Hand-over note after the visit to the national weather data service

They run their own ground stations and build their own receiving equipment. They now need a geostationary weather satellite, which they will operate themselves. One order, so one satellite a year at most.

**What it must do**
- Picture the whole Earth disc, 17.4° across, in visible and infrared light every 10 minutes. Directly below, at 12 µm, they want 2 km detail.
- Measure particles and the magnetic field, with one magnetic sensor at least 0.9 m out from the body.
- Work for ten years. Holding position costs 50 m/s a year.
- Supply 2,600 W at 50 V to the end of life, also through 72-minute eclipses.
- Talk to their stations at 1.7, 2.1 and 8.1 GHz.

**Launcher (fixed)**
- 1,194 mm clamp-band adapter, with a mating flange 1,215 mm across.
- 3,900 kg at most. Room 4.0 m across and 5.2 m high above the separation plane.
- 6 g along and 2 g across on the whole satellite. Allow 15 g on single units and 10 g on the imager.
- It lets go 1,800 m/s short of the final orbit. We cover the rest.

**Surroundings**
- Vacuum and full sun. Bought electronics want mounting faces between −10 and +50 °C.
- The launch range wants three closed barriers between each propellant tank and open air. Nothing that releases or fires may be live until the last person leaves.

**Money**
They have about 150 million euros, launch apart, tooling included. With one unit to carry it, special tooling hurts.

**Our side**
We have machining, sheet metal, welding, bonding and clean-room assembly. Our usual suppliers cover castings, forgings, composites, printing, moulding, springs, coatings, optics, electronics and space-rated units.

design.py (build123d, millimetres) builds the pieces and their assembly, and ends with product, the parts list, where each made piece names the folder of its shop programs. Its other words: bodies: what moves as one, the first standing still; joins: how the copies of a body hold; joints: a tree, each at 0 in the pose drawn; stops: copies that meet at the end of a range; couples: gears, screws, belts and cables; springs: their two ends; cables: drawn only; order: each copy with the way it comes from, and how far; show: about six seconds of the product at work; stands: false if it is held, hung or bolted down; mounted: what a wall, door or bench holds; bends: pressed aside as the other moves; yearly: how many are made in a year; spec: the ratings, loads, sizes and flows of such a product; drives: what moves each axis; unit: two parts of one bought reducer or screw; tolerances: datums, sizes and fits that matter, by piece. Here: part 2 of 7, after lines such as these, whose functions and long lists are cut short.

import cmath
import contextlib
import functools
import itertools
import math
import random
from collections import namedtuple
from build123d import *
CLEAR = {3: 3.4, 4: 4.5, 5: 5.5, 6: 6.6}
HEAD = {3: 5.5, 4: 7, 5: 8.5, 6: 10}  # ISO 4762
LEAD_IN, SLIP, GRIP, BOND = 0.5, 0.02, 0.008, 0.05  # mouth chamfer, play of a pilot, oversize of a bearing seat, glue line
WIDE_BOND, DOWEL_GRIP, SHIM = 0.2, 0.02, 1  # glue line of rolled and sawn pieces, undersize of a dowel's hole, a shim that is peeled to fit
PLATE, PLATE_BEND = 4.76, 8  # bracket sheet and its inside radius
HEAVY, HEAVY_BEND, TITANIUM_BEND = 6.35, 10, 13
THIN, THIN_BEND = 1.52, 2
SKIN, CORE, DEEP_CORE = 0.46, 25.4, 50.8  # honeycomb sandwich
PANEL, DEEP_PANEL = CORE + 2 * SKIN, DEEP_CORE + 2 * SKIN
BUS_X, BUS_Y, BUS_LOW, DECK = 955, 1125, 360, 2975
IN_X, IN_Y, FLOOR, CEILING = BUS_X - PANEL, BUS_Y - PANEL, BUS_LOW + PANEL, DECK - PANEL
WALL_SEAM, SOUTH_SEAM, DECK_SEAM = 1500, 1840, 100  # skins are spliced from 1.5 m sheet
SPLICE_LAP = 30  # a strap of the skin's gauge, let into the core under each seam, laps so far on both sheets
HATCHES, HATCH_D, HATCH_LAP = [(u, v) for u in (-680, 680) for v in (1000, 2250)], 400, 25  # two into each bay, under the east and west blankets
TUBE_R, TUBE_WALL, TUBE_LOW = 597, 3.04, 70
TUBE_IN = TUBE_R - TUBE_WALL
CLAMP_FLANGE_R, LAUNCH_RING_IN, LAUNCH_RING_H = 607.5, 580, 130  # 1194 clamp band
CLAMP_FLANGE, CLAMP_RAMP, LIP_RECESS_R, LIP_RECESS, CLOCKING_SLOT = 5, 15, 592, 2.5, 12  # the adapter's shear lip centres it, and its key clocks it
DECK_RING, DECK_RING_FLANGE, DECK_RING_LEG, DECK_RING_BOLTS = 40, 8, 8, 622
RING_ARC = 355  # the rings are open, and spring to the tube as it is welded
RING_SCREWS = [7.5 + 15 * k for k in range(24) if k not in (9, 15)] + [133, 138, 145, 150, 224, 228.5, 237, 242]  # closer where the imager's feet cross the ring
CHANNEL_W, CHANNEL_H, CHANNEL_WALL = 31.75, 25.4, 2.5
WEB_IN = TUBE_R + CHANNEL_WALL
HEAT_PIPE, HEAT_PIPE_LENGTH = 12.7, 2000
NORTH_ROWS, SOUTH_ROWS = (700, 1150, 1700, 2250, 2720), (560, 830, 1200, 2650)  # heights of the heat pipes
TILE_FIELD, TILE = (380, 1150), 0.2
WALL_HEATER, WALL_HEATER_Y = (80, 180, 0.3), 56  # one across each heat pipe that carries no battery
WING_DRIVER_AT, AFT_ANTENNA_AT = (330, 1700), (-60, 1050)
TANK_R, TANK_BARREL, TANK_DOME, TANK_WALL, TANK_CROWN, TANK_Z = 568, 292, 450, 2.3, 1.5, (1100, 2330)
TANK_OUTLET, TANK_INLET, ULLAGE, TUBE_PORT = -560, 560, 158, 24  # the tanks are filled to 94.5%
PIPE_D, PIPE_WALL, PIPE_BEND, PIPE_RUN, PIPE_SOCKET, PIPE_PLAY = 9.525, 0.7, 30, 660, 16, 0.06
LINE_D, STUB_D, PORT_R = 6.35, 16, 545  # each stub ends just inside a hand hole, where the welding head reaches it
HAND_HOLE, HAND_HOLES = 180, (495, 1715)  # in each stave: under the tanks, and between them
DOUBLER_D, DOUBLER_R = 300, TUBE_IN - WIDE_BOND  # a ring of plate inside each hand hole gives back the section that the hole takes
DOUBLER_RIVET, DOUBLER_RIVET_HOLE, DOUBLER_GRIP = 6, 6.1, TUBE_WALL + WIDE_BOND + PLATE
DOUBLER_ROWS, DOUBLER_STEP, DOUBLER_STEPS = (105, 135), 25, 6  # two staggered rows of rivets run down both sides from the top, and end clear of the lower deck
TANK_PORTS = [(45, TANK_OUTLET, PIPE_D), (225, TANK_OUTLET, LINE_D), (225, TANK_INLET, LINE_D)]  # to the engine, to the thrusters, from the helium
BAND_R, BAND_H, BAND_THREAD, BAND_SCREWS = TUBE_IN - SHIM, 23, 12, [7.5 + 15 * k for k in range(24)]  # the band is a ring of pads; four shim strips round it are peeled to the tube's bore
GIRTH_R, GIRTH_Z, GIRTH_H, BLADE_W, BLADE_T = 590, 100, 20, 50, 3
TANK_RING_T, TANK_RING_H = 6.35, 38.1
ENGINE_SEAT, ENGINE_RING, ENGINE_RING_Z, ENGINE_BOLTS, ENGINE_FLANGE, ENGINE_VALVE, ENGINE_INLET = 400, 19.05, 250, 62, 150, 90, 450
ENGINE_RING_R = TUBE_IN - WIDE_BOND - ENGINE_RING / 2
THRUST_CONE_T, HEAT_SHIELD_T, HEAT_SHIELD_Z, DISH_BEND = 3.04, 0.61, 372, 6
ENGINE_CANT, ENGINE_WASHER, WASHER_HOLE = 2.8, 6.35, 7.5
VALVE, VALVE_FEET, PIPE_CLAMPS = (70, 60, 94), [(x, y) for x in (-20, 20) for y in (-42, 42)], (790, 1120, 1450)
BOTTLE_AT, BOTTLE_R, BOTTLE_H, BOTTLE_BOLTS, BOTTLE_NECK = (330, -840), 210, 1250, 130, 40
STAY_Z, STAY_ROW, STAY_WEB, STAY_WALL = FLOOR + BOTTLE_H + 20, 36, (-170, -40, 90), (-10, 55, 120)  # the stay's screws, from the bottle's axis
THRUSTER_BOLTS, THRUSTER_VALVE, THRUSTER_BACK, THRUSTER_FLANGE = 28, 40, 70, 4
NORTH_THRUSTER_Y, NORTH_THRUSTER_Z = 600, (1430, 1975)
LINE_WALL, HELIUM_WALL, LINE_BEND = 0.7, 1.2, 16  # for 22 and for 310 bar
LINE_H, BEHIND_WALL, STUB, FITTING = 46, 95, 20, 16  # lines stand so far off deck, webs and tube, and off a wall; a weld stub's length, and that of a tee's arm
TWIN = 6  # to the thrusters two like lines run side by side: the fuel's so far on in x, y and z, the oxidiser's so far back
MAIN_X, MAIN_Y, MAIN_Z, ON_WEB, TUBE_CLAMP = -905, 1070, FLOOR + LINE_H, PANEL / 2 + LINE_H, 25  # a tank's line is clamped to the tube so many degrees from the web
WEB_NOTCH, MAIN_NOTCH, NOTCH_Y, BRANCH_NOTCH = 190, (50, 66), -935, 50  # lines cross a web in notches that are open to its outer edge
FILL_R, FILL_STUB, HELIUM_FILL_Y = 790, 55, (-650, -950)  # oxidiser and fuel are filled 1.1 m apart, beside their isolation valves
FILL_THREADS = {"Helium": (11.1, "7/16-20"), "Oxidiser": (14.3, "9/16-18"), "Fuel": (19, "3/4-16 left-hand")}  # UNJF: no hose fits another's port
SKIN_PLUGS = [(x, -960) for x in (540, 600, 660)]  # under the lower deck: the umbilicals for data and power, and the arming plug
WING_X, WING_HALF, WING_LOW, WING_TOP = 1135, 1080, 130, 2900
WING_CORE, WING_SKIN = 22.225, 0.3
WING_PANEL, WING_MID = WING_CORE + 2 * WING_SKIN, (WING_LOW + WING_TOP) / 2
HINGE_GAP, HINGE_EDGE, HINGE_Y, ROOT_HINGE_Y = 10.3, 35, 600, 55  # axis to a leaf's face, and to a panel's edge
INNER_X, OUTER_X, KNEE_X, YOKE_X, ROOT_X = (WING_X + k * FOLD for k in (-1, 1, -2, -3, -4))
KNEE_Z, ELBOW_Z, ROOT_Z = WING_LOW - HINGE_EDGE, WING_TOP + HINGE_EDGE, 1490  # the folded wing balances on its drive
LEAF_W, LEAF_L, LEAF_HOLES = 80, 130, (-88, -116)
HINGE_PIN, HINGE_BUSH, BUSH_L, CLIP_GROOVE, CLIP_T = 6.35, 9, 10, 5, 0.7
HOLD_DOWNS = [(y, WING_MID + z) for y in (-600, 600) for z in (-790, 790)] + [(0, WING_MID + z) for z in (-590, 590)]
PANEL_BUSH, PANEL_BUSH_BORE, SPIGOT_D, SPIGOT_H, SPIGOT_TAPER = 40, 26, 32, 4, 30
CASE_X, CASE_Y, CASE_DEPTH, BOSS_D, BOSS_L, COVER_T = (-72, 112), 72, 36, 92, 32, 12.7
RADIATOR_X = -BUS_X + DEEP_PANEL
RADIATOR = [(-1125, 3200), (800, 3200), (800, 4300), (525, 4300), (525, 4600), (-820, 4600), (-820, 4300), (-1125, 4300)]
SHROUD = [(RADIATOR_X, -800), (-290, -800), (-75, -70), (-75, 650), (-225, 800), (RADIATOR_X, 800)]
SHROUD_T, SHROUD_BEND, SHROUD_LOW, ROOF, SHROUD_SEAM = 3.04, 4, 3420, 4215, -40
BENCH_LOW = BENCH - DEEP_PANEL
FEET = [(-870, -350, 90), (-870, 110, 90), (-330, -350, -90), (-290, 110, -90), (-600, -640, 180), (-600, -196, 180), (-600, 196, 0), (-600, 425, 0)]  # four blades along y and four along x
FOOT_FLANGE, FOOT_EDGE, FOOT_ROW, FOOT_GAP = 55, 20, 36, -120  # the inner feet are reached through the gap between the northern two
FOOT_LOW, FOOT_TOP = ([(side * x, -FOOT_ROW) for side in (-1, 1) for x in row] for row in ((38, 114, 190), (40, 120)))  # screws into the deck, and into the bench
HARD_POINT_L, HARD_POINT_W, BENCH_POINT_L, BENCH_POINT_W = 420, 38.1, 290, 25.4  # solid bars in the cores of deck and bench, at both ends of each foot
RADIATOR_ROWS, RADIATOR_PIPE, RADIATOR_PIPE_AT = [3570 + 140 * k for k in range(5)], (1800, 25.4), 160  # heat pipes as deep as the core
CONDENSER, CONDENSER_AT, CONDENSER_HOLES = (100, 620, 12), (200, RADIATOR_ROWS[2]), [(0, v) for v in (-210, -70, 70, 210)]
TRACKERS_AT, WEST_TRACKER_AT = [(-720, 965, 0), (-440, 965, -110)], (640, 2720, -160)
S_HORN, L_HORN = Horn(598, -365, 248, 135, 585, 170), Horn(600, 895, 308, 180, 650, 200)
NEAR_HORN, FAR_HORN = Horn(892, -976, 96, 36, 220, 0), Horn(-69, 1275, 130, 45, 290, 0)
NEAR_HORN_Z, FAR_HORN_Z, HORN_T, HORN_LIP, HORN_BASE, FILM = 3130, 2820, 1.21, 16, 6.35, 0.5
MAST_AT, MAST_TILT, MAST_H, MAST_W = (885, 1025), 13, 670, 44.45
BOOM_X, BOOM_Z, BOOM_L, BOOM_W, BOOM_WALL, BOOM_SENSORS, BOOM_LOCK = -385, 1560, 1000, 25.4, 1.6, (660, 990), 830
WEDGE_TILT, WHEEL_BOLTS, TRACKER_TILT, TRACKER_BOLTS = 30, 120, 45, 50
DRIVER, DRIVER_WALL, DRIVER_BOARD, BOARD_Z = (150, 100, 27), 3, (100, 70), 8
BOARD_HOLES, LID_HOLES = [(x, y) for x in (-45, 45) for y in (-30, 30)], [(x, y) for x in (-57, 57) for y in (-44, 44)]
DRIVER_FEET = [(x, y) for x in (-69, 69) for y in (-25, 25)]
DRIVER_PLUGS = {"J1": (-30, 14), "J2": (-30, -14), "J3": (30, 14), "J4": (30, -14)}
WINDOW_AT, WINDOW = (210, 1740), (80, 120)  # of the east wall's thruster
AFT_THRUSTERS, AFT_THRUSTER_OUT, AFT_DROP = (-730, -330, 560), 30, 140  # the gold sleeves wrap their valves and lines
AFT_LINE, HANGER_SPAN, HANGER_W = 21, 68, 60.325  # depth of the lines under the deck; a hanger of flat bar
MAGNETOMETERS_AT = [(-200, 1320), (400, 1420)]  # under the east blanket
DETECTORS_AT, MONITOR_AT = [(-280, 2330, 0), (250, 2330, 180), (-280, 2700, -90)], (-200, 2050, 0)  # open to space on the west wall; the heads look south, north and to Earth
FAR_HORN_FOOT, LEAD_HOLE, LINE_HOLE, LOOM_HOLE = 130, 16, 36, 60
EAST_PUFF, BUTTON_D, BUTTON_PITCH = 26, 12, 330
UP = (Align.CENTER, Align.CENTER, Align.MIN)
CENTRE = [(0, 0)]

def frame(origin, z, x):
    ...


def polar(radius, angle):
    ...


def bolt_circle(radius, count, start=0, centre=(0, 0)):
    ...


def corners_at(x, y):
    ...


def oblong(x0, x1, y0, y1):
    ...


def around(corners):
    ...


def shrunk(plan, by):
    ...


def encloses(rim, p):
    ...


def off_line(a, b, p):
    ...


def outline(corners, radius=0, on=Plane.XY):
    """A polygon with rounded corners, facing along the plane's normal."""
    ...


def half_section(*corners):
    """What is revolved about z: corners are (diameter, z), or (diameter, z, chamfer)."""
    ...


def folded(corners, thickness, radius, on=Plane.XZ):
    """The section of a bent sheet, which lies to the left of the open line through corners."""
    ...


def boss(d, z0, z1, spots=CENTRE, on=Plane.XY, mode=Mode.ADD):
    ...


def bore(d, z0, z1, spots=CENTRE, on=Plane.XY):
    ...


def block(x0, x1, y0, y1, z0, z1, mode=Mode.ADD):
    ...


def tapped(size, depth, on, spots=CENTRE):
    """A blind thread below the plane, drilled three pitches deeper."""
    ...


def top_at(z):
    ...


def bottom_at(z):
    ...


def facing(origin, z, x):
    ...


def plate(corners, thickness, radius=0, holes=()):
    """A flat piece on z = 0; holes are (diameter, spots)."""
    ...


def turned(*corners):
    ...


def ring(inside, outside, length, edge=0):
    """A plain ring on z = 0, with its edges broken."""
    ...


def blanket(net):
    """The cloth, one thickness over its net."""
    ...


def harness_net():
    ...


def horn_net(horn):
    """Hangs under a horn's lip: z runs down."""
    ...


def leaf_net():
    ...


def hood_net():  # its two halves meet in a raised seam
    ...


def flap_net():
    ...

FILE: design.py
def make_leaf_blanket():
    return blanket(leaf_net())


def make_harness_blanket():
    return blanket(harness_net())


def make_hood_blanket():
    return blanket(hood_net())


def make_flap_blanket():
    return blanket(flap_net())


def make_s_horn_blanket():
    return blanket(horn_net(S_HORN))


def make_l_horn_blanket():
    return blanket(horn_net(L_HORN))


# ================================================================ standard parts
@functools.cache
def make_cap_screw(size, length):  # ISO 4762
    with BuildPart() as part:
        revolve(half_section((0, -length), (size, -length, 0.12 * size), (size, 0), (HEAD[size], 0), (HEAD[size], size, 0.08 * size), (0, size)), Axis.Z)
        with BuildSketch(top_at(size)):
            RegularPolygon((2.5 if size == 3 else size - 1) / 2, 6, major_radius=False)
        extrude(amount=-0.55 * size, mode=Mode.SUBTRACT)
    return part.part


def make_set_screw():  # ISO 4026 M4x5
    with BuildPart() as part:
        revolve(half_section((0, -5), (4, -5, 0.45), (4, 0), (0, 0)), Axis.Z)
        with BuildSketch():
            RegularPolygon(1, 6, major_radius=False)
        extrude(amount=-2.3, mode=Mode.SUBTRACT)
    return part.part


def make_nut(size, flats, height):  # ISO 4032 and 4035
    with BuildPart() as part:
        with BuildSketch():
            RegularPolygon(flats / 2, 6, major_radius=False)
        extrude(amount=height)
        revolve(half_section((size, 0), (1.17 * flats, 0, height / 5), (1.17 * flats, height, height / 5), (size, height)), Axis.Z, mode=Mode.INTERSECT)
    return part.part


def make_dowel(d, length):  # ISO 2338
    return turned((0, 0), (d, 0, d / 10), (d, length, d / 10), (0, length))


def make_rivet(d, grip):  # solid, as set
    head, height = 1.75 * d, 0.6 * d
    return turned((0, -grip - height), (head, -grip - height, d / 2), (head, -grip), (d, -grip), (d, 0), (head, 0), (head, height, d / 2), (0, height))


def make_button():
    return turned((0, 0), (BUTTON_D, 0), (BUTTON_D, 3, 1.5), (0, 3))


def make_peel_shim():  # leaves of 0.05
    return ring(6.4, 12.5, SHIM)


FERRULES = {LEAD_HOLE: 14, LINE_HOLE: 32, LOOM_HOLE: 56}  # a smooth ferrule of this bore lines each hole that cables pass


def make_roof_sleeve():
    return ring(FERRULES[LEAD_HOLE], LEAD_HOLE - WIDE_BOND, SHROUD_T, 0.3)


def make_e_clip():  # DIN 6799 5
    with BuildPart() as part:
        boss(11, 0, CLIP_T)
        bore(CLIP_GROOVE, 0, CLIP_T)
        block(0, 6, -2.05, 2.05, 0, CLIP_T, Mode.SUBTRACT)
    return part.part


def make_inner_ring(size):
    d, outside, width = size
    return turned((d, 0, 0.3), (d + 0.32 * (outside - d), 0), (d + 0.32 * (outside - d), width), (d, width, 0.3))


def make_outer_ring(size):
    d, outside, width = size
    return turned((d + 0.32 * (outside - d) + 0.1, 0), (outside, 0, 0.3), (outside, width, 0.3), (d + 0.32 * (outside - d) + 0.1, width))


# ================================================================ honeycomb panels
# z = 0 is a wall's inner face, and the underside of a deck or the bench. ports: (diameter, spots) right through; slots: plans cut out of the core alone; splices: each strap's name, and its span in x and y.
Panel = namedtuple("Panel", "place plan core skin ports slots pipes splices", defaults=(CORE, SKIN, (), (), (), ()))
ALL = (-3000, 5000)
SOUTH, NORTH = frame((IN_X, 0, 0), (1, 0, 0), (0, 1, 0)), frame((-IN_X, 0, 0), (-1, 0, 0), (0, -1, 0))
EAST, WEST = frame((0, -IN_Y, 0), (0, -1, 0), (1, 0, 0)), frame((0, IN_Y, 0), (0, 1, 0), (-1, 0, 0))
WEB = frame((0, PANEL / 2, 0), (0, -1, 0), (1, 0, 0))
NORTH_THRUSTERS = [(side * NORTH_THRUSTER_Y, v) for side in (-1, 1) for v in NORTH_THRUSTER_Z]
DECK_PORT, BENCH_PORT, POD_PORT, TOWER_PORT = (-760, -430), (-262, -340), (-240, -920), (910, 35)
BOOM_PORT, FIN_PORT, FAR_HORN_PORT, WEB_PORTS = (BOOM_X + 58, BOOM_Z), (900, 520), (-FAR_HORN.x, FAR_HORN_Z - 50), [(770, 1000), (770, 2500)]
EAST_PORTS, MONITOR_PORT = [(u, v - 36) for u, v in MAGNETOMETERS_AT], (MONITOR_AT[0], MONITOR_AT[1] - 90)
AFT_PORTS = [(side * x, -side * MAIN_Y) for side in (1, -1) for x in AFT_THRUSTERS]
FLUIDS = {"Oxidiser": -1, "Fuel": 1}
FILL_VALVES = {"Helium": (ON_WEB, HELIUM_FILL_Y[1]), **{fluid: polar(FILL_R, 90 + 45 * side) for fluid, side in FLUIDS.items()}}
RELEASE_PORTS = [(y - 88, z - 30) for y, z in HOLD_DOWNS]
IMAGER_FEET = [Pos(x, y, DECK) * Rot(0, 0, turn) for x, y, turn in FEET]
INNER_FEET = IMAGER_FEET[5:7]


def spots_of(at, spots):
    return [tuple((Pos(at[0], at[1]) * Rot(0, 0, at[2]) * Pos(*spot)).position)[:2] for spot in spots]


def lapping(seam):
    return seam - SPLICE_LAP, seam + SPLICE_LAP


def pocket_for(length, width, x, y):
    return oblong(x - length / 2 - BOND, x + length / 2 + BOND, y - width / 2 - BOND, y + width / 2 + BOND)


def web_plan(reach):
    """Notched for the deck ring, for the wing drive, and for the lines."""
    ring_out, ring_low, (depth, height) = TUBE_R + DECK_RING + 2, CEILING - DECK_RING - 2, MAIN_NOTCH
    notches = [p for z, half in ((ROOT_Z, 90), (NORTH_THRUSTER_Z[1], BRANCH_NOTCH / 2)) for p in ((reach, z - half), (reach - WEB_NOTCH, z - half), (reach - WEB_NOTCH, z + half), (reach, z + half))]
    return [(WEB_IN, FLOOR), (reach - depth, FLOOR), (reach - depth, FLOOR + height), (reach, FLOOR + height), *notches, (reach, CEILING), (ring_out, CEILING), (ring_out, ring_low), (WEB_IN, ring_low)]


def wing_panel(x, ends):
    depth = LEAF_L - HINGE_EDGE
    slots = [oblong(y - LEAF_W / 2 - BOND, y + LEAF_W / 2 + BOND, z - depth, z + depth) for y in (-HINGE_Y, HINGE_Y) for z in ends]
    return Panel(frame((x - WING_PANEL / 2, 0, 0), (1, 0, 0), (0, 1, 0)), oblong(-WING_HALF, WING_HALF, WING_LOW, WING_TOP), WING_CORE, WING_SKIN, [(PANEL_BUSH + 0.1, HOLD_DOWNS)], slots,
                 splices=[("Wing splice", ALL, lapping(WING_MID))])


SIDE_PLAN, END_PLAN, DECK_PLAN = oblong(-BUS_Y, BUS_Y, BUS_LOW, DECK), oblong(-IN_X, IN_X, BUS_LOW, DECK), corners_at(IN_X, IN_Y)
PANELS = {
    "North": Panel(NORTH, SIDE_PLAN, ports=[(THRUSTER_VALVE + 1, NORTH_THRUSTERS)], pipes=NORTH_ROWS, splices=[("North splice", ALL, lapping(WALL_SEAM))]),
    "South": Panel(SOUTH, SIDE_PLAN, ports=[(BOSS_D + 0.4, [(0, ROOT_Z)]), (LEAD_HOLE, RELEASE_PORTS)], pipes=SOUTH_ROWS, splices=[("South splice", ALL, lapping(SOUTH_SEAM))]),
    "East": Panel(EAST, END_PLAN, ports=[(THRUSTER_VALVE + 1, [WINDOW_AT]), (LEAD_HOLE, [*EAST_PORTS, BOOM_PORT, FIN_PORT, (BOOM_X, BOOM_Z + BOOM_LOCK + 74)]), (HATCH_D, HATCHES)],
                  splices=[("East splice", ALL, lapping(WALL_SEAM))]),
    "West": Panel(WEST, END_PLAN, ports=[(THRUSTER_VALVE + 1, [WINDOW_AT]), (LEAD_HOLE, [FAR_HORN_PORT, MONITOR_PORT, *[at[:2] for at in (WEST_TRACKER_AT, *DETECTORS_AT)]]), (HATCH_D, HATCHES)],
                  splices=[("West splice", ALL, lapping(WALL_SEAM))]),
    "Earth deck": Panel(Pos(0, 0, CEILING), DECK_PLAN, ports=[(LOOM_HOLE, [DECK_PORT]), (LEAD_HOLE, [at[:2] for at in (S_HORN, L_HORN, NEAR_HORN, *TRACKERS_AT, TOWER_PORT, MAST_AT, POD_PORT)])],
                        slots=[spots_of(at, pocket_for(HARD_POINT_L, HARD_POINT_W, 0, -FOOT_ROW)) for at in FEET], splices=[("Earth deck splice", lapping(DECK_SEAM), ALL)]),
    "Lower deck": Panel(Pos(0, 0, BUS_LOW), DECK_PLAN, ports=[(2 * TUBE_R + 2, CENTRE), (LINE_HOLE, AFT_PORTS), (LEAD_HOLE, [*FILL_VALVES.values(), *SKIN_PLUGS, AFT_ANTENNA_AT])],
                        splices=[("Lower deck east splice", lapping(DECK_SEAM), (-BUS_Y, 0)), ("Lower deck west splice", lapping(DECK_SEAM), (0, BUS_Y))]),
    "Short web": Panel(WEB, web_plan(IN_X), ports=[(LOOM_HOLE, WEB_PORTS)]),
    "Long web": Panel(Rot(0, 0, -90) * WEB, web_plan(IN_Y), ports=[(LOOM_HOLE, WEB_PORTS)]),
    "Bench": Panel(Pos(0, 0, BENCH_LOW), [(RADIATOR_X, y) if x < RADIATOR_X + 10 else (x, y) for x, y in shrunk(SHROUD, SHROUD_T + SHIM)], DEEP_CORE, ports=[(LOOM_HOLE, [BENCH_PORT])],
                   slots=[spots_of(at, pocket_for(BENCH_POINT_L, BENCH_POINT_W, 0, -FOOT_ROW)) for at in FEET]),
    "Radiator": Panel(frame((RADIATOR_X, 0, 0), (-1, 0, 0), (0, -1, 0)), [(-y, z) for y, z in RADIATOR[::-1]], DEEP_CORE,
                      slots=[pocket_for(*RADIATOR_PIPE, RADIATOR_PIPE_AT, v) for v in RADIATOR_ROWS]),
    "Inner panel": wing_panel(INNER_X, (WING_LOW, WING_TOP)),
    "Outer panel": wing_panel(OUTER_X, (WING_TOP,)),
}
Insert = namedtuple("Insert", "size head mouth tip sunk")


@functools.cache
def inserts(name):
    """A potted insert for each screw that is sunk through the panel, or that ends in its face or edge."""
    panel, found = PANELS[name], []
    rim, into = [complex(*p) for p in panel.plan], panel.place.inverse()
    low, high = panel.skin, panel.skin + panel.core
    for (size, length), places in SCREWS.items():
        for place in places:
            head, tip = ((into * place * Pos(0, 0, -z)).position for z in (0, length))
            way = (tip - head).normalized()
            if not encloses(rim, complex(tip.X, tip.Y)) or any(math.dist((tip.X, tip.Y), at) < d / 2 for d, spots in panel.ports for at in spots):
                continue
            if abs(way.Z) > 0.999 and (low < head.Z < high or low < tip.Z < high):
                found.append(Insert(size, head, Vector(head.X, head.Y, low if way.Z > 0 else high), tip, low < head.Z < high))
            elif abs(way.Z) < 0.001 and low < tip.Z < high and not encloses(rim, complex(head.X, head.Y)):
                found.append(Insert(size, head, head + way * min(off_line(a, b, complex(head.X, head.Y)) for a, b in around(rim)), tip, False))
    return found


def potted(name):
    """The inserts of the core itself: a screw in a hard point needs none."""
    return [i for i in inserts(name) if not any(encloses([complex(*p) for p in slot], complex(i.tip.X, i.tip.Y)) for slot in PANELS[name].slots)]


def ferrules(panel):
    return [(d, spots) for d, spots in panel.ports if d in FERRULES]


def insert_end(insert):
    return insert.tip + (insert.tip - insert.head).normalized() * 3


def panel_plan(panel):
    with BuildSketch() as plan:
        add(outline(panel.plan))
        if panel.core == DEEP_CORE and panel is PANELS["Bench"]:
            fillet(plan.vertices().filter_by(lambda v: v.X > RADIATOR_X + 1), SHROUD_BEND + 1)
        for d, spots in panel.ports:
            with Locations(*spots):
                Circle(d / 2, mode=Mode.SUBTRACT)
    return plan.sketch


def make_core(name):
    panel = PANELS[name]
    with BuildPart() as part:
        extrude(top_at(panel.skin) * panel_plan(panel), panel.core, dir=(0, 0, 1))
        for slot in panel.slots:
            extrude(outline(slot), DEEP_PANEL, mode=Mode.SUBTRACT)
        for (_, x, y), z in itertools.product(panel.splices, (panel.skin, panel.core)):
            block(*x, *y, z, z + panel.skin, Mode.SUBTRACT)
        for v in panel.pipes:
            block(-HEAT_PIPE_LENGTH / 2, HEAT_PIPE_LENGTH / 2, v - HEAT_PIPE / 2 - BOND, v + HEAT_PIPE / 2 + BOND, 0, panel.skin + HEAT_PIPE, Mode.SUBTRACT)
        for d, spots in ferrules(panel):
            boss(d + 1, 2 * panel.skin, panel.core, spots)
            boss(d - WIDE_BOND, 0, panel.core + 2 * panel.skin, spots)
            bore(FERRULES[d], 0, DEEP_PANEL, spots)
        holes = []
        for insert in potted(name):
            stages = [(HEAD[insert.size] + 1.5, insert.mouth, insert.head), (CLEAR[insert.size], insert.head, insert.tip)] if insert.sunk else [(insert.size, insert.head, insert_end(insert))]
            holes += [Solid.make_cylinder(d / 2, (b - a).length, Plane(a, z_dir=b - a)) for d, a, b in stages]
        add(holes, mode=Mode.SUBTRACT)
    return part.part


def skin(name, x=ALL, y=ALL):
    """The part of a panel's skin between x and y; both faces take the same."""
    panel = PANELS[name]
    with BuildPart() as part:
        with BuildSketch():
            add(panel_plan(panel))
            for size, sunk in sorted({(i.size, i.sunk) for i in inserts(name) if abs(i.head.Z - i.tip.Z) > 1}):
                with Locations(*[(i.head.X, i.head.Y) for i in inserts(name) if (i.size, i.sunk) == (size, sunk) and abs(i.head.Z - i.tip.Z) > 1]):
                    Circle((HEAD[size] + 2 if sunk else CLEAR[size]) / 2, mode=Mode.SUBTRACT)
            add(outline(oblong(*x, *y)), mode=Mode.INTERSECT)
        extrude(amount=panel.skin)
    return part.part


def splice(name, k=0):
    return skin(name, *PANELS[name].splices[k][1:])


def make_north_splice():
    return splice("North")


def make_south_splice():
    return splice("South")


def make_east_splice():
    return splice("East")


def make_west_splice():
    return splice("West")


def make_earth_deck_splice():
    return splice("Earth deck")


def make_lower_deck_east_splice():
    return splice("Lower deck", 0)


def make_lower_deck_west_splice():
    return splice("Lower deck", 1)


def make_wing_splice():
    return splice("Outer panel")


def make_north_lower_skin():
    return skin("North", y=(BUS_LOW, WALL_SEAM))


def make_north_upper_skin():
    return skin("North", y=(WALL_SEAM, DECK))


def make_south_lower_skin():
    return skin("South", y=(BUS_LOW, SOUTH_SEAM))


def make_south_upper_skin():
    return skin("South", y=(SOUTH_SEAM, DECK))


def make_east_lower_skin():
    return skin("East", y=(BUS_LOW, WALL_SEAM))


def make_east_upper_skin():
    return skin("East", y=(WALL_SEAM, DECK))


def make_west_lower_skin():
    return skin("West", y=(BUS_LOW, WALL_SEAM))


def make_west_upper_skin():
    return skin("West", y=(WALL_SEAM, DECK))


def make_earth_deck_north_skin():
    return skin("Earth deck", x=(-BUS_X, DECK_SEAM))


def make_earth_deck_south_skin():
    return skin("Earth deck", x=(DECK_SEAM, BUS_X))


def make_lower_deck_north_skin():
    return skin("Lower deck", x=(-BUS_X, DECK_SEAM))


def make_lower_deck_south_skin():
    return skin("Lower deck", x=(DECK_SEAM, BUS_X))


def make_short_web_skin():
    return skin("Short web")


def make_long_web_skin():
    return skin("Long web")


def make_bench_skin():
    return skin("Bench")


def make_radiator_skin():
    return skin("Radiator")


def make_wing_lower_skin():
    return skin("Outer panel", y=(WING_LOW, WING_MID))


def make_wing_upper_skin():
    return skin("Outer panel", y=(WING_MID, WING_TOP))


def make_heat_pipe():  # grooved aluminium, filled with ammonia
    with BuildPart() as part:
        block(-HEAT_PIPE_LENGTH / 2, HEAT_PIPE_LENGTH / 2, -HEAT_PIPE / 2, HEAT_PIPE / 2, 0, HEAT_PIPE)
    return part.part


def make_radiator_heat_pipe():  # two bores in one extrusion, which is bonded to both skins
    with BuildPart() as part:
        Box(*RADIATOR_PIPE, DEEP_CORE, align=UP)
    return part.part


def make_condenser():  # of both coolers' loop heat pipes; it is screwed across the radiator's heat pipes
    return plate(corners_at(CONDENSER[0] / 2, CONDENSER[1] / 2), CONDENSER[2], 8, [(5, CONDENSER_HOLES)])


def make_tile_field(width, height):
    with BuildPart() as part:
        with GridLocations(width / 2, height / 6, 2, 6):
            Box(width / 2 - 3, height / 6 - 3, TILE, align=UP)
        Box(width, height, TILE / 2, align=UP)
    return part.part


def make_hard_point():
    return plate(corners_at(HARD_POINT_L / 2, HARD_POINT_W / 2), CORE, 0, [(6, [(x, 0) for x, _ in FOOT_LOW])])


def make_bench_hard_point():
    with BuildPart() as part:
        Box(BENCH_POINT_L, BENCH_POINT_W, DEEP_CORE, align=UP)
        tapped(6, 16, bottom_at(0), [(x, 0) for x, _ in FOOT_TOP])
    return part.part


def make_wall_heater():  # its thermostats stand at one edge
    width, height, foil = WALL_HEATER
    with BuildPart() as part:
        Box(width, height, foil, align=UP)
        block(width / 2 - 14, width / 2 - 2, -18, 18, 0, 8)
    return part.part


HATCH_SCREWS = bolt_circle((HATCH_D + HATCH_LAP) / 2, 4, 45)


def make_hatch_cover():
    return plate_disc(HATCH_D + 2 * HATCH_LAP, THIN, [(CLEAR[4], HATCH_SCREWS)])


# ================================================================ central tube and propulsion
def make_launcher_ring():
    with BuildPart() as part:
        revolve(outline(launcher_section(), on=Plane.XZ), Axis.Z)
        bore(2 * LIP_RECESS_R, 0, LIP_RECESS)
        block(-CLOCKING_SLOT / 2, CLOCKING_SLOT / 2, 0, 2 * TUBE_R, 0, LIP_RECESS, Mode.SUBTRACT)
    return part.part


def launcher_section(stock=0):
    ramp = math.tan(math.radians(CLAMP_RAMP))
    return [(LAUNCH_RING_IN, -stock), (CLAMP_FLANGE_R + stock, -stock), (CLAMP_FLANGE_R + stock, CLAMP_FLANGE + stock * (1 - ramp)), (TUBE_R, CLAMP_FLANGE + stock + (CLAMP_FLANGE_R - TUBE_R) * ramp),
            (TUBE_R, TUBE_LOW), (TUBE_IN - WIDE_BOND, TUBE_LOW), (TUBE_IN - WIDE_BOND, LAUNCH_RING_H), (LAUNCH_RING_IN, LAUNCH_RING_H)]


def radial(angle, z, radius=TUBE_R):
    return facing((*polar(radius, angle), z), (*polar(1, angle), 0), (0, 0, 1))


def doubler_rivets(angle, z):
    """On the tube's outside, round the hand hole that lies there."""
    spots = [polar(DOUBLER_ROWS[k % 2], DOUBLER_STEP * k) for k in range(-DOUBLER_STEPS, DOUBLER_STEPS + 1)]
    return [radial(angle + math.degrees(arc / TUBE_R), z + rise) for rise, arc in spots]


def make_stave():  # the four are welded on an expanding mandrel, and drilled for the tanks and the doublers afterwards
    with BuildPart() as part:
        revolve(outline(oblong(TUBE_IN, TUBE_R, TUBE_LOW, CEILING), on=Plane.XZ), Axis.Z, 90)
        for angle, z in itertools.product(BAND_SCREWS[:6], TANK_Z):
            bore(CLEAR[6], -10, 10, on=radial(angle, z))
        for z in HAND_HOLES:
            bore(HAND_HOLE, -20, 10, on=radial(45, z))
            for face in doubler_rivets(45, z):
                bore(DOUBLER_RIVET_HOLE, -10, 10, on=face)
        bore(TUBE_PORT, -10, 10, on=radial(45, TANK_Z[1] + TANK_INLET))
    return part.part


def make_hand_hole_doubler():  # rolled to the tube's bore, and bonded with epoxy paste on primed faces; its rivets are squeezed through the hand hole before the cure
    with BuildPart(mode=Mode.PRIVATE) as patch:
        boss(DOUBLER_D, 0, TUBE_R, on=Plane.YZ)
        bore(HAND_HOLE, 0, TUBE_R, on=Plane.YZ)
        Cylinder(DOUBLER_R, 2 * DOUBLER_D, rotation=(0, 0, 180), mode=Mode.INTERSECT)
    with BuildPart() as part:
        thicken(patch.faces().sort_by(Axis.X)[-1], -PLATE)
        for face in doubler_rivets(0, 0):
            bore(DOUBLER_RIVET_HOLE, -10, 10, on=face)
    return part.part


def deck_ring_section():
    r = TUBE_R + WIDE_BOND
    return [(r, -DECK_RING), (r + DECK_RING_LEG, -DECK_RING), (r + DECK_RING_LEG, -DECK_RING_FLANGE), (r + DECK_RING, -DECK_RING_FLANGE), (r + DECK_RING, 0), (r, 0)]

def make_deck_ring():
    with BuildPart() as part:
        revolve(outline(deck_ring_section(), on=Plane.XZ), Axis.Z, RING_ARC)
        bore(5, -DECK_RING_FLANGE, 0, [polar(DECK_RING_BOLTS, angle) for angle in RING_SCREWS])
    return part.part


def make_web_channel():
    with BuildPart() as part:
        block(-CHANNEL_W / 2, CHANNEL_W / 2, 0, CHANNEL_H, 0, CEILING - DECK_RING - 2 - FLOOR)
        block(CHANNEL_WALL - CHANNEL_W / 2, CHANNEL_W / 2 - CHANNEL_WALL, CHANNEL_WALL, CHANNEL_H, 0, CEILING, Mode.SUBTRACT)
    return part.part


ENGINE_RING_SCREWS = bolt_circle(ENGINE_RING_R, 12, 15)


def make_engine_ring():
    with BuildPart() as part:
        revolve(outline(oblong(ENGINE_RING_R - ENGINE_RING / 2, ENGINE_RING_R + ENGINE_RING / 2, -ENGINE_RING, 0), on=Plane.XZ), Axis.Z, RING_ARC)
        bore(6, -ENGINE_RING, 0, ENGINE_RING_SCREWS)
    return part.part


def tank_ring_section():
    return oblong(TUBE_IN - WIDE_BOND - TANK_RING_T, TUBE_IN - WIDE_BOND, -TANK_RING_H, 0)


def make_tank_ring():  # the ledge that a tank's band stands on
    with BuildPart() as part:
        revolve(outline(tank_ring_section(), on=Plane.XZ), Axis.Z, RING_ARC)
    return part.part


def dish_line(hole, flat, depth, thickness):
    """The inside of a spun dish, which lies on the engine ring with its bottom up: (radius, z)."""
    return [(hole, thickness), (flat, thickness), (ENGINE_RING_R - 16, thickness + depth), (TUBE_IN - 1.5, thickness + depth)]


THRUST_CONE = dish_line(ENGINE_VALVE / 2 + 5, ENGINE_FLANGE / 2 + 5, ENGINE_SEAT + ENGINE_WASHER - ENGINE_RING_Z - HEAT_SHIELD_T, THRUST_CONE_T)
HEAT_SHIELD = dish_line(ENGINE_FLANGE / 2 + 3, ENGINE_FLANGE / 2 + 20, HEAT_SHIELD_Z - ENGINE_RING_Z, HEAT_SHIELD_T)


def dish(line, holes):
    with BuildPart() as part:
        revolve(folded(line[::-1], line[0][1], DISH_BEND), Axis.Z)
        bore(CLEAR[6], 0, line[-1][1], holes)
    return part.part


def make_engine_plate():  # a thrust cone, which also shuts the tube
    return dish(THRUST_CONE, ENGINE_RING_SCREWS + bolt_circle(ENGINE_BOLTS, 4))


def make_heat_shield():  # polished, between the glowing chamber and the thrust cone
    return dish(HEAT_SHIELD, ENGINE_RING_SCREWS)


CONE_TOP = ENGINE_SEAT + ENGINE_WASHER + THRUST_CONE_T
ENGINE_GRIP = (CONE_TOP + ENGINE_WASHER - ENGINE_SEAT) * math.cos(math.radians(ENGINE_CANT))  # the thrust cone, between its two wedges
ENGINE = Pos(0, 0, CONE_TOP - THRUST_CONE_T / 2) * Rot(0, ENGINE_CANT, 0) * Pos(0, 0, -ENGINE_GRIP / 2)


def make_engine_washer():  # a wedge: one cants the engine and keeps its heat from the thrust cone, the other seats the screws' heads
    with BuildPart() as part:
        add(plate_disc(ENGINE_FLANGE, 2 * ENGINE_WASHER, [(ENGINE_VALVE + 10, CENTRE), (WASHER_HOLE, bolt_circle(ENGINE_BOLTS, 4))]))
        split(bisect_by=Plane(Pos(0, 0, ENGINE_WASHER) * Rot(0, ENGINE_CANT, 0)), keep=Keep.BOTTOM)
    return part.part


def make_engine():  # 400 N, bipropellant; z = 0 is the top of its flange, and its sockets lie level when it is canted
    with BuildPart() as part:
        revolve(half_section((0, 75), (ENGINE_VALVE, 75, 5), (ENGINE_VALVE, 0), (ENGINE_FLANGE, 0), (ENGINE_FLANGE, -10), (70, -10), (70, -110), (36, -145), (130, -220), (200, -300), (248, -385),
                             (244, -385), (196, -301), (126, -222), (28, -145), (60, -108), (60, -20), (0, -20)), Axis.Z)
        bore(6, -10, 0, bolt_circle(ENGINE_BOLTS, 4))
        for angle in (45, 135):
            bore(PIPE_D + PIPE_PLAY, -PIPE_SOCKET, 5, on=Plane(ENGINE.inverse() * radial(angle, ENGINE_INLET, ENGINE_VALVE / 2).location))
    return part.part


def capsule(radius, barrel, dome):
    with BuildSketch() as half:
        Rectangle(2 * radius, barrel)
        with Locations((0, -barrel / 2), (0, barrel / 2)):
            Ellipse(radius, dome)
        Rectangle(2 * radius, 4 * radius + barrel, align=(Align.MIN, Align.CENTER), mode=Mode.INTERSECT)
    return Plane.XZ * half.sketch


def weld_stub(length, on, spots=CENTRE, wall=LINE_WALL):
    """A length of line that stands on a unit, to be butt-welded."""
    boss(LINE_D, 0, length, spots, on)
    bore(LINE_D - 2 * wall, 0, length, spots, on)


def make_tank():
    with BuildPart() as pad:
        block(BAND_R - BAND_THREAD, BAND_R, -BLADE_W / 2, BLADE_W / 2, -BAND_H / 2, BAND_H / 2)
        block(GIRTH_R - BLADE_T - 1, GIRTH_R - 1, -BLADE_W / 2, BLADE_W / 2, 0, GIRTH_Z + 1)
        boss(2 * BAND_R, -BAND_H, 2 * GIRTH_Z, mode=Mode.INTERSECT)
        bore(6, -BAND_THREAD, 1, on=radial(0, 0, BAND_R))
    with BuildPart() as part:
        revolve(capsule(TANK_R, TANK_BARREL, TANK_DOME), Axis.Z)
        boss(2 * GIRTH_R, GIRTH_Z, GIRTH_Z + GIRTH_H)
        with PolarLocations(0, len(BAND_SCREWS), BAND_SCREWS[0]):
            add(pad.part)
        for angle, z, d in TANK_PORTS:
            boss(STUB_D, 150, PORT_R, on=radial(angle, z, 0))
        revolve(capsule(TANK_R - TANK_WALL, TANK_BARREL, TANK_DOME - TANK_CROWN), Axis.Z, mode=Mode.SUBTRACT)
        for angle, z, d in TANK_PORTS:
            bore(d + PIPE_PLAY, PORT_R - PIPE_SOCKET, PORT_R, on=radial(angle, z, 0))
            bore(d - 2 * PIPE_WALL, 145, PORT_R, on=radial(angle, z, 0))
    return part.part


def make_propellant():
    dome = TANK_DOME - TANK_CROWN - 0.5
    with BuildPart() as part:
        revolve(capsule(TANK_R - TANK_WALL - 0.5, TANK_BARREL, dome), Axis.Z)
        split(bisect_by=top_at(dome + TANK_BARREL / 2 - ULLAGE), keep=Keep.BOTTOM)
    return part.part


def pipe_path(tank):
    """From a tank's outlet, out through a hand hole, and down into the isolation valve: (radius, z)."""
    z = TANK_Z[tank] + TANK_OUTLET
    return [(PORT_R - PIPE_SOCKET, z), (PIPE_RUN, z), (PIPE_RUN, FLOOR + VALVE[2] - PIPE_SOCKET)]


def feed_pipe(tank):
    with BuildPart() as part:
        with BuildLine(Plane.XZ) as path:
            FilletPolyline(*pipe_path(tank), radius=PIPE_BEND)
        with BuildSketch(Plane(path.line @ 0, z_dir=path.line % 0)):
            Circle(PIPE_D / 2)
            Circle(PIPE_D / 2 - PIPE_WALL, mode=Mode.SUBTRACT)
        sweep()
    return part.part


def make_oxidiser_pipe():
    return feed_pipe(0)


def make_fuel_pipe():
    return feed_pipe(1)


ENGINE_PIPE = ENGINE_VALVE / 2 - PIPE_SOCKET, PORT_R + PIPE_SOCKET  # radii of its ends


def make_engine_pipe():
    return ring(PIPE_D - 2 * PIPE_WALL, PIPE_D, ENGINE_PIPE[1] - ENGINE_PIPE[0])


def make_isolation_valve():
    (length, width, height), outlet, reach = VALVE, facing((0, 0, ENGINE_INLET - FLOOR), (-1, 0, 0), (0, 0, 1)), PIPE_RUN - PORT_R
    with BuildPart() as part:
        extrude(outline(corners_at(length / 2, VALVE_FEET[-1][1] + 8), 5), UNIT_FOOT)
        extrude(outline(corners_at(length / 2, width / 2), 5), height - PIPE_SOCKET)
        boss(STUB_D, 0, height)
        boss(STUB_D, 0, reach, on=outlet)
        for face, end, start in ((Plane.XY, height, ENGINE_INLET - FLOOR - 5), (outlet, reach, 0)):
            bore(PIPE_D + PIPE_PLAY, end - PIPE_SOCKET, end, on=face)
            bore(PIPE_D - 2 * PIPE_WALL - 0.1 * (face is outlet), start, end, on=face)
        weld_stub(STUB, facing((length / 2, 0, ENGINE_INLET - FLOOR), (1, 0, 0), (0, 0, 1)))  # from the fill valve
        bore(CLEAR[5], 0, UNIT_FOOT, VALVE_FEET)
    return part.part


def make_pipe_clamp():  # on a stand-off that is bonded to the tube; the pipe runs along x
    reach = PIPE_RUN - TUBE_R
    with BuildPart() as part:
        block(-20, 20, -20, 20, -1, 3)
        block(-8, 8, -9, 9, 0, reach + 7)
        bore(2 * TUBE_R, -20, 20, [(0, -TUBE_R)], Plane.YZ)
        bore(PIPE_D, -8, 8, [(0, reach)], Plane.YZ)
        block(-8, 8, -PIPE_D / 2, PIPE_D / 2, reach, reach + 7, Mode.SUBTRACT)
    return part.part


def make_band_shim():
    with BuildPart() as part:
        revolve(outline(oblong(BAND_R + BOND, TUBE_IN - WIDE_BOND, -BAND_H / 2, BAND_H / 2), on=Plane.XZ.rotated((0, 0, 4))), Axis.Z, 82)
        for angle in BAND_SCREWS[:6]:
            bore(8, -10, 10, on=radial(angle, 0))
    return part.part


def make_tube_sleeve():  # its flange is bonded to the tube, whose axis runs along x
    with BuildPart() as part:
        extrude(outline(corners_at(16, 36), 6, top_at(-1.5)), 3)
        bore(2 * TUBE_R, -30, 30, [(0, -TUBE_R)], Plane.YZ)
        boss(TUBE_PORT - 1, -TUBE_WALL - 1.5, 1)
        bore(TUBE_PORT - 4, -5, 5)
    return part.part


def make_bottle_stay():  # holds the bottle's neck to the east web and the east wall, and lets it grow; the neck is at the origin
    web, wall, top = PANEL / 2 - BOTTLE_AT[0], -IN_Y - BOTTLE_AT[1], STAY_ROW + 14
    (y0, y1), (x0, x1) = ((row[0] - 25, row[-1] + 25) for row in (STAY_WEB, STAY_WALL))
    with BuildPart() as part:
        extrude(outline([(web + 40, y0), (x0 - 60, y0), (x0, wall + 40), (x1, wall + 40), (45, 45), (web + 40, y1)]), HEAVY)
        extrude(folded([(web, top), (web, 0), (web + 40, 0)], HEAVY, HEAVY_BEND, Plane.XZ.offset(-y0)), y1 - y0, dir=(0, 1, 0))
        extrude(folded([(wall, top), (wall, 0), (wall + 40, 0)], HEAVY, HEAVY_BEND, Plane.YZ.offset(x0)), x1 - x0, dir=(1, 0, 0))
        bore(BOTTLE_NECK + 0.3, 0, HEAVY)
        bore(130, 0, HEAVY, [(web / 2 - 10, STAY_WEB[1])])
        bore(CLEAR[5], web, web + HEAVY, [(y, STAY_ROW) for y in STAY_WEB], Plane.YZ)
        bore(5, -wall - HEAVY, -wall, [(x, STAY_ROW) for x in STAY_WALL], Plane.XZ)
    return part.part


def make_helium_bottle():  # 140 litres at 310 bar, on a skirt
    with BuildPart() as part:
        revolve(Pos(0, 0, BOTTLE_H / 2 + 10) * capsule(BOTTLE_R, BOTTLE_H - 2 * BOTTLE_R, BOTTLE_R), Axis.Z)
        revolve(half_section((2 * BOTTLE_BOLTS - 20, 0), (2 * BOTTLE_BOLTS + 20, 0), (2 * BOTTLE_BOLTS + 20, 80), (2 * BOTTLE_BOLTS - 20, 80)), Axis.Z)
        boss(BOTTLE_NECK, BOTTLE_H, BOTTLE_H + BOTTLE_NECK)
        weld_stub(STUB, top_at(BOTTLE_H + BOTTLE_NECK), wall=HELIUM_WALL)
        revolve(Pos(0, 0, BOTTLE_H / 2 + 10) * capsule(BOTTLE_R - 8, BOTTLE_H - 2 * BOTTLE_R, BOTTLE_R - 8), Axis.Z, mode=Mode.SUBTRACT)
        bore(5, 0, 14, bolt_circle(BOTTLE_BOLTS, 4, 45))
    return part.part


THRUSTER_HOLES = bolt_circle(THRUSTER_BOLTS, 4, 45)


def make_thruster():  # 10 N; its valve lies behind the flange, at negative z, and the longer stub is the fuel's
    with BuildPart() as part:
        revolve(half_section((0, -THRUSTER_BACK), (THRUSTER_VALVE, -THRUSTER_BACK, 3), (THRUSTER_VALVE, 0), (68, 0), (68, THRUSTER_FLANGE), (30, THRUSTER_FLANGE), (30, 40), (18, 50), (18, 85), (9, 95),
                             (26, 112), (38, 135), (36, 135), (24, 113), (0, 97)), Axis.Z)
        for side in FLUIDS.values():
            weld_stub(STUB + side * TWIN, bottom_at(-THRUSTER_BACK), [(side * TWIN, -side * TWIN)])
        bore(CLEAR[4], 0, THRUSTER_FLANGE, THRUSTER_HOLES)
    return part.part


def make_fill_valve(fluid):  # capped; its stub lies behind the flange, at negative z
    port = FILL_THREADS[fluid][0]
    with BuildPart() as part:
        extrude(outline(corners_at(22, 14), 4), 4)
        revolve(half_section((0, STUB - FILL_STUB), (9, STUB - FILL_STUB), (9, 0), (port, 0), (port, 26), (port + 5, 26), (port + 5, 44, 2), (0, 44)), Axis.Z)
        weld_stub(STUB, bottom_at(STUB - FILL_STUB), wall=HELIUM_WALL if fluid == "Helium" else LINE_WALL)
        bore(CLEAR[4], 0, 4, SENSOR_HOLES)
    return part.part


def make_skin_plug():  # a keyed socket with its plug or cap; its contacts lie behind the flange, at negative z
    with BuildPart() as part:
        extrude(outline(corners_at(22, 14), 4), 4)
        revolve(half_section((0, -28), (13, -28), (13, 0), (20, 0), (20, 14), (24, 14), (24, 32, 2), (0, 32)), Axis.Z)
        bore(CLEAR[4], 0, 4, SENSOR_HOLES)
    return part.part


AFT_REACH = BUS_Y + AFT_THRUSTER_OUT - MAIN_Y  # from an aft thruster to its port in the deck
OUTRIGGER_HOLES = [(-34, AFT_REACH), (34, AFT_REACH), (0, AFT_REACH + 33)]


def make_outrigger():
    return plate(oblong(-50, 50, -48, AFT_REACH + 50), PLATE, 12, [(FERRULES[LINE_HOLE], [(0, AFT_REACH)]), (CLEAR[5], OUTRIGGER_HOLES)])


def hanger_line():
    out = HANGER_SPAN / 2 + PLATE
    return [(out, PLATE), (out, AFT_DROP), (-out, AFT_DROP), (-out, PLATE)]


def make_thruster_hanger():  # welded under the outrigger; the thruster's flange lies on z = AFT_DROP
    with BuildPart() as part:
        extrude(folded(hanger_line(), PLATE, PLATE_BEND), HANGER_W / 2, both=True)
        bore(THRUSTER_VALVE + 1, AFT_DROP - PLATE, AFT_DROP)
        bore(4, AFT_DROP - PLATE, AFT_DROP, THRUSTER_HOLES)
    return part.part


NOZZLE_SHIELD = [(19.5, HEAT_SHIELD_T), (36, HEAT_SHIELD_T), (43, 36), (49, 36)]  # its inside: (radius, z)


def make_nozzle_shield():  # gilded; it hides the blanket from the glowing chamber, which stands clear of its rim
    with BuildPart() as part:
        revolve(folded(NOZZLE_SHIELD[::-1], HEAT_SHIELD_T, SPIN_BEND), Axis.Z)
        bore(CLEAR[4], 0, HEAT_SHIELD_T, THRUSTER_HOLES)
    return part.part


def make_plume_shield():
    return plate(corners_at(*WINDOW), THIN, 4, [(THRUSTER_VALVE + 1, CENTRE), (CLEAR[4], THRUSTER_HOLES)])


# ================================================================ equipment
Unit = namedtuple("Unit", "length width height kg sold_as")
UNITS = {
    "Battery module": Unit(160, 195, 230, 10.5, "lithium-ion battery module 4.1 V 270 Ah with protection, thermistor, heater 50 V 20 W, thermostats and thermal cut-out"),
    "Power regulator": Unit(560, 330, 250, 36, "power conditioning unit 50 V 4 kW with battery isolation relay and fuses"),
    "Power distributor": Unit(380, 280, 250, 19, "power distribution unit with a current limiter on each outlet, heater switches and 28 V converter"),
    "Release unit": Unit(280, 240, 180, 8, "pyrotechnic release unit, whose firing bus runs through the arming plug"),
    "Computer": Unit(380, 280, 250, 18, "spacecraft computer"),
    "Actuator unit": Unit(340, 280, 220, 14, "wheel and thruster drive unit"),
    "Transponder": Unit(230, 180, 150, 4, "S-band transponder"),
    "Imager electronics": Unit(600, 420, 260, 48, "imager electronics unit"),
    "Cooler electronics": Unit(300, 230, 200, 10, "cryocooler control unit"),
    "Data radio": Unit(300, 230, 160, 9, "X-, S- or L-band modulator and converter"),
    "Amplifier": Unit(380, 130, 110, 5, "travelling-wave tube amplifier"),
    "Antenna coupler": Unit(110, 76, 40, 0.5, "coaxial hybrid coupler with transfer switch"),
    "Gyro unit": Unit(260, 220, 150, 8, "fibre-optic gyro unit"),
    "Space weather unit": Unit(260, 200, 140, 7, "space weather data unit"),
    "Pressure panel": Unit(380, 260, 120, 16, "helium regulator, filter and valve panel with heater 50 V 10 W, thermostats and thermal cut-out"),
    "Propellant panel": Unit(330, 230, 120, 9, "propellant filter and latch valve panel with heater 50 V 10 W, thermostats and thermal cut-out"),
    "Particle detector": Unit(114, 120, 60, 3, "silicon particle detector head with collimator"),
    "Charging monitor": Unit(84, 130, 45, 1.5, "charging monitor"),
    "Magnetoresistive sensor": Unit(64, 44, 22, 0.09, "magnetoresistive magnetometer"),
    "Sensor electronics": Unit(200, 110, 200, 9, "detector readout unit"),
    "Focal plane": Unit(110, 76, 90, 3, "focal plane module with filters; infrared arrays on insulating mounts in a cold shield"),
    "Imager interface unit": Unit(200, 100, 480, 7, "imager interface unit"),
}
UNIT_FOOT, SOCKET, LONG_SOCKETS = 4, 8, {"Power distributor": 200, "Release unit": 120, "Actuator unit": 120}
KG_A_PAIR, COLLIMATOR = 12, (36, 28, 20, 34)  # each 12 kg get two more screws a side, so that no insert pulls over 0.8 kN at 15 g; a collimator's outside, bore, height and place


def unit_holes(name):
    unit = UNITS[name]
    count = 2 * math.ceil(unit.kg / KG_A_PAIR)
    return [(side * (unit.length / 2 - 7), (unit.width - 20) * (k / (count - 1) - 0.5)) for side in (-1, 1) for k in range(count)]


def make_unit(name):
    """A case on a flange, with a keyed socket on top."""
    length, width, height = UNITS[name][:3]
    with BuildPart() as part:
        Box(length, width, UNIT_FOOT, align=UP)
        Box(length - 28, width, height - SOCKET, align=UP)
        Box(LONG_SOCKETS.get(name, min(50, length - 40)), 18, height, align=UP)
        for tip, wall in PANEL_STUBS.get(name, ()):
            x, y, z = (FLUID_PANELS[name].inverse() * Pos(tip)).position
            weld_stub(abs(y) - width / 2, facing((x, math.copysign(width / 2, y), z), (0, y, 0), (1, 0, 0)), wall=wall)
        if name == "Particle detector":
            outside, inside, rise, y = COLLIMATOR
            boss(outside, 0, height + rise, [(0, y)])
            bore(inside, height - SOCKET, height + rise, [(0, y)])
        if length > 200 and name not in FLUID_PANELS:
            with Locations((0, 0, height - SOCKET - 3)), GridLocations(length / 3.5, width / 2, 3, 2):
                Box(length / 3.5 - 10, width / 2 - 30, 3, align=UP, mode=Mode.SUBTRACT)
        bore(CLEAR[5], 0, UNIT_FOOT, unit_holes(name))
    return part.part


def wedge_line(length, tilt, low):
    """Underside of a bracket whose sloping top is length long: foot, short leg, top, long leg, foot."""
    run, rise = polar(length, tilt)
    return [(-run / 2 - 45, 0), (-run / 2, 0), (-run / 2, low), (run / 2, low + rise), (run / 2, 0), (run / 2 + 45, 0)]


def wedge_top(length, tilt, low):
    return Pos(0, 0, low + polar(length, tilt)[1] / 2) * Rot(0, -tilt, 0) * Pos(0, 0, HEAVY)


def wedge_feet(length, tilt, width):
    return corners_at(polar(length, tilt)[0] / 2 + 33, width / 2 - 15)


def wedge(length, tilt, low, width, bolts, window):
    with BuildPart() as part:
        extrude(folded(wedge_line(length, tilt, low), HEAVY, HEAVY_BEND), width / 2, both=True)
        top = Plane(wedge_top(length, tilt, low))
        bore(window, -HEAVY, 0, on=top)
        bore(5, -HEAVY, 0, corners_at(bolts, bolts), top)
        bore(CLEAR[5], 0, HEAVY, wedge_feet(length, tilt, width))
    return part.part


WHEEL_WEDGE, TRACKER_WEDGE = (310, WEDGE_TILT, 70), (190, TRACKER_TILT, 70)
WHEEL_WEDGE_W, TRACKER_WEDGE_W = 270, 130


def make_wheel_bracket():
    return wedge(*WHEEL_WEDGE, WHEEL_WEDGE_W, WHEEL_BOLTS, 190)


def make_tracker_bracket():
    return wedge(*TRACKER_WEDGE, TRACKER_WEDGE_W, TRACKER_BOLTS, 60)


def make_wheel_case():  # sealed, with the stator and the bearings' axle
    with BuildPart() as part:
        extrude(outline(corners_at(WHEEL_BOLTS + 10, WHEEL_BOLTS + 10), 10), 6)
        revolve(half_section((0, 0), (312, 0), (312, 85), (200, 120), (0, 120)), Axis.Z)
        revolve(half_section((20, 14), (60, 14), (60, 8), (306, 8), (306, 83), (199, 117), (20, 117)), Axis.Z, mode=Mode.SUBTRACT)
        bore(CLEAR[5], 0, 6, corners_at(WHEEL_BOLTS, WHEEL_BOLTS))
        bore(6, 0, 8, [(60, 0)])
    return part.part


def make_wheel_rotor():
    return turned((20.05, 14.1), (50, 14.1), (50, 44), (270, 44), (270, 22), (298, 22), (298, 72), (270, 72), (270, 48), (50, 48), (50, 116.9), (20.05, 116.9))


def make_star_tracker():
    with BuildPart() as part:
        extrude(outline(corners_at(TRACKER_BOLTS + 8, TRACKER_BOLTS + 8), 8), 6)
        revolve(half_section((0, 0), (100, 0), (100, 90), (60, 90), (60, 120), (124, 270), (120, 270), (54, 122), (0, 122)), Axis.Z)
        bore(CLEAR[5], 0, 6, corners_at(TRACKER_BOLTS, TRACKER_BOLTS))
    return part.part


def make_driver_case():
    length, width, height = DRIVER
    with BuildPart() as part:
        extrude(outline(corners_at(length / 2, width / 2), 5), UNIT_FOOT)
        extrude(outline(corners_at(length / 2 - 13, width / 2), 5), height)
        with BuildSketch(top_at(DRIVER_WALL)) as room:
            Rectangle(length - 26 - 2 * DRIVER_WALL, width - 2 * DRIVER_WALL)
            with Locations(*LID_HOLES):
                Rectangle(9, 9, mode=Mode.SUBTRACT)
            fillet(room.vertices().filter_by(lambda v: abs(v.X) > 58 or abs(v.Y) > 46), 3.5)
        extrude(amount=height, mode=Mode.SUBTRACT)
        boss(7, DRIVER_WALL, BOARD_Z, BOARD_HOLES)
        bore(3, 0, BOARD_Z, BOARD_HOLES)
        tapped(3, 8, top_at(height), LID_HOLES)
        bore(CLEAR[5], 0, UNIT_FOOT, DRIVER_FEET)
    return part.part


def make_driver_lid():
    with BuildPart() as part:
        extrude(outline(corners_at(DRIVER[0] / 2 - 13, DRIVER[1] / 2), 5), THIN)
        for x, y in DRIVER_PLUGS.values():
            extrude(outline(oblong(x - 11, x + 11, y - 8, y + 8), 3), THIN, mode=Mode.SUBTRACT)
        bore(CLEAR[3], 0, THIN, LID_HOLES)
    return part.part


def make_driver_board():  # two H-bridges: a stepper's two phases, or two torque motors
    return plate(corners_at(DRIVER_BOARD[0] / 2, DRIVER_BOARD[1] / 2), 1.6, 0, [(3.2, BOARD_HOLES)])


# ================================================================ propellant and helium lines
# They are bent from titanium tube and welded by an orbital head: into sockets at the tanks, and end to end elsewhere. All lie in the heated bus, or in the blanket of a heated valve.
def web_face(side, y, z):
    """On the south (1) or north (-1) face of the east or west web."""
    return frame((side * PANEL / 2, y, z), (side, 0, 0), (0, side, 0))


def panel_stub(name, y, end):
    """The tip of a stub under (-1) or on top of (1) a fluid panel."""
    x, _, z = FLUID_PANELS[name].position
    return math.copysign(ON_WEB, x), y, z + end * (UNITS[name].width / 2 + STUB)


def from_tank(side, z):
    """From the socket in a tank's stub out through the tube, and past a clamp on it to one face of the east web."""
    corner = (TUBE_R + LINE_H) / math.cos(math.radians(45 - TUBE_CLAMP))
    return [(*polar(r, 270 + 45 * side), z) for r in (PORT_R - PIPE_SOCKET, corner)] + [(side * ON_WEB, TANK_LINE_Y, z)]


def short_of(corners, first=FITTING, last=FITTING):
    """Ends at the arms of the fittings that stand on its first and last corner."""
    start, *bends, end = points = [Vector(p) for p in corners]
    return [start + (points[1] - start).normalized() * first, *bends, end + (points[-2] - end).normalized() * last]


def east(x):
    return x, -MAIN_Y, MAIN_Z


def west(x):
    return x, MAIN_Y, MAIN_Z


def north_branch(side):
    y, z = side * NORTH_THRUSTER_Y, NORTH_THRUSTER_Z[0]
    return short_of([(RISER_X, ON_WEB, z), (RISER_X, y, z), (THRUSTER_BACK + STUB - BUS_X, y, z)], last=0)
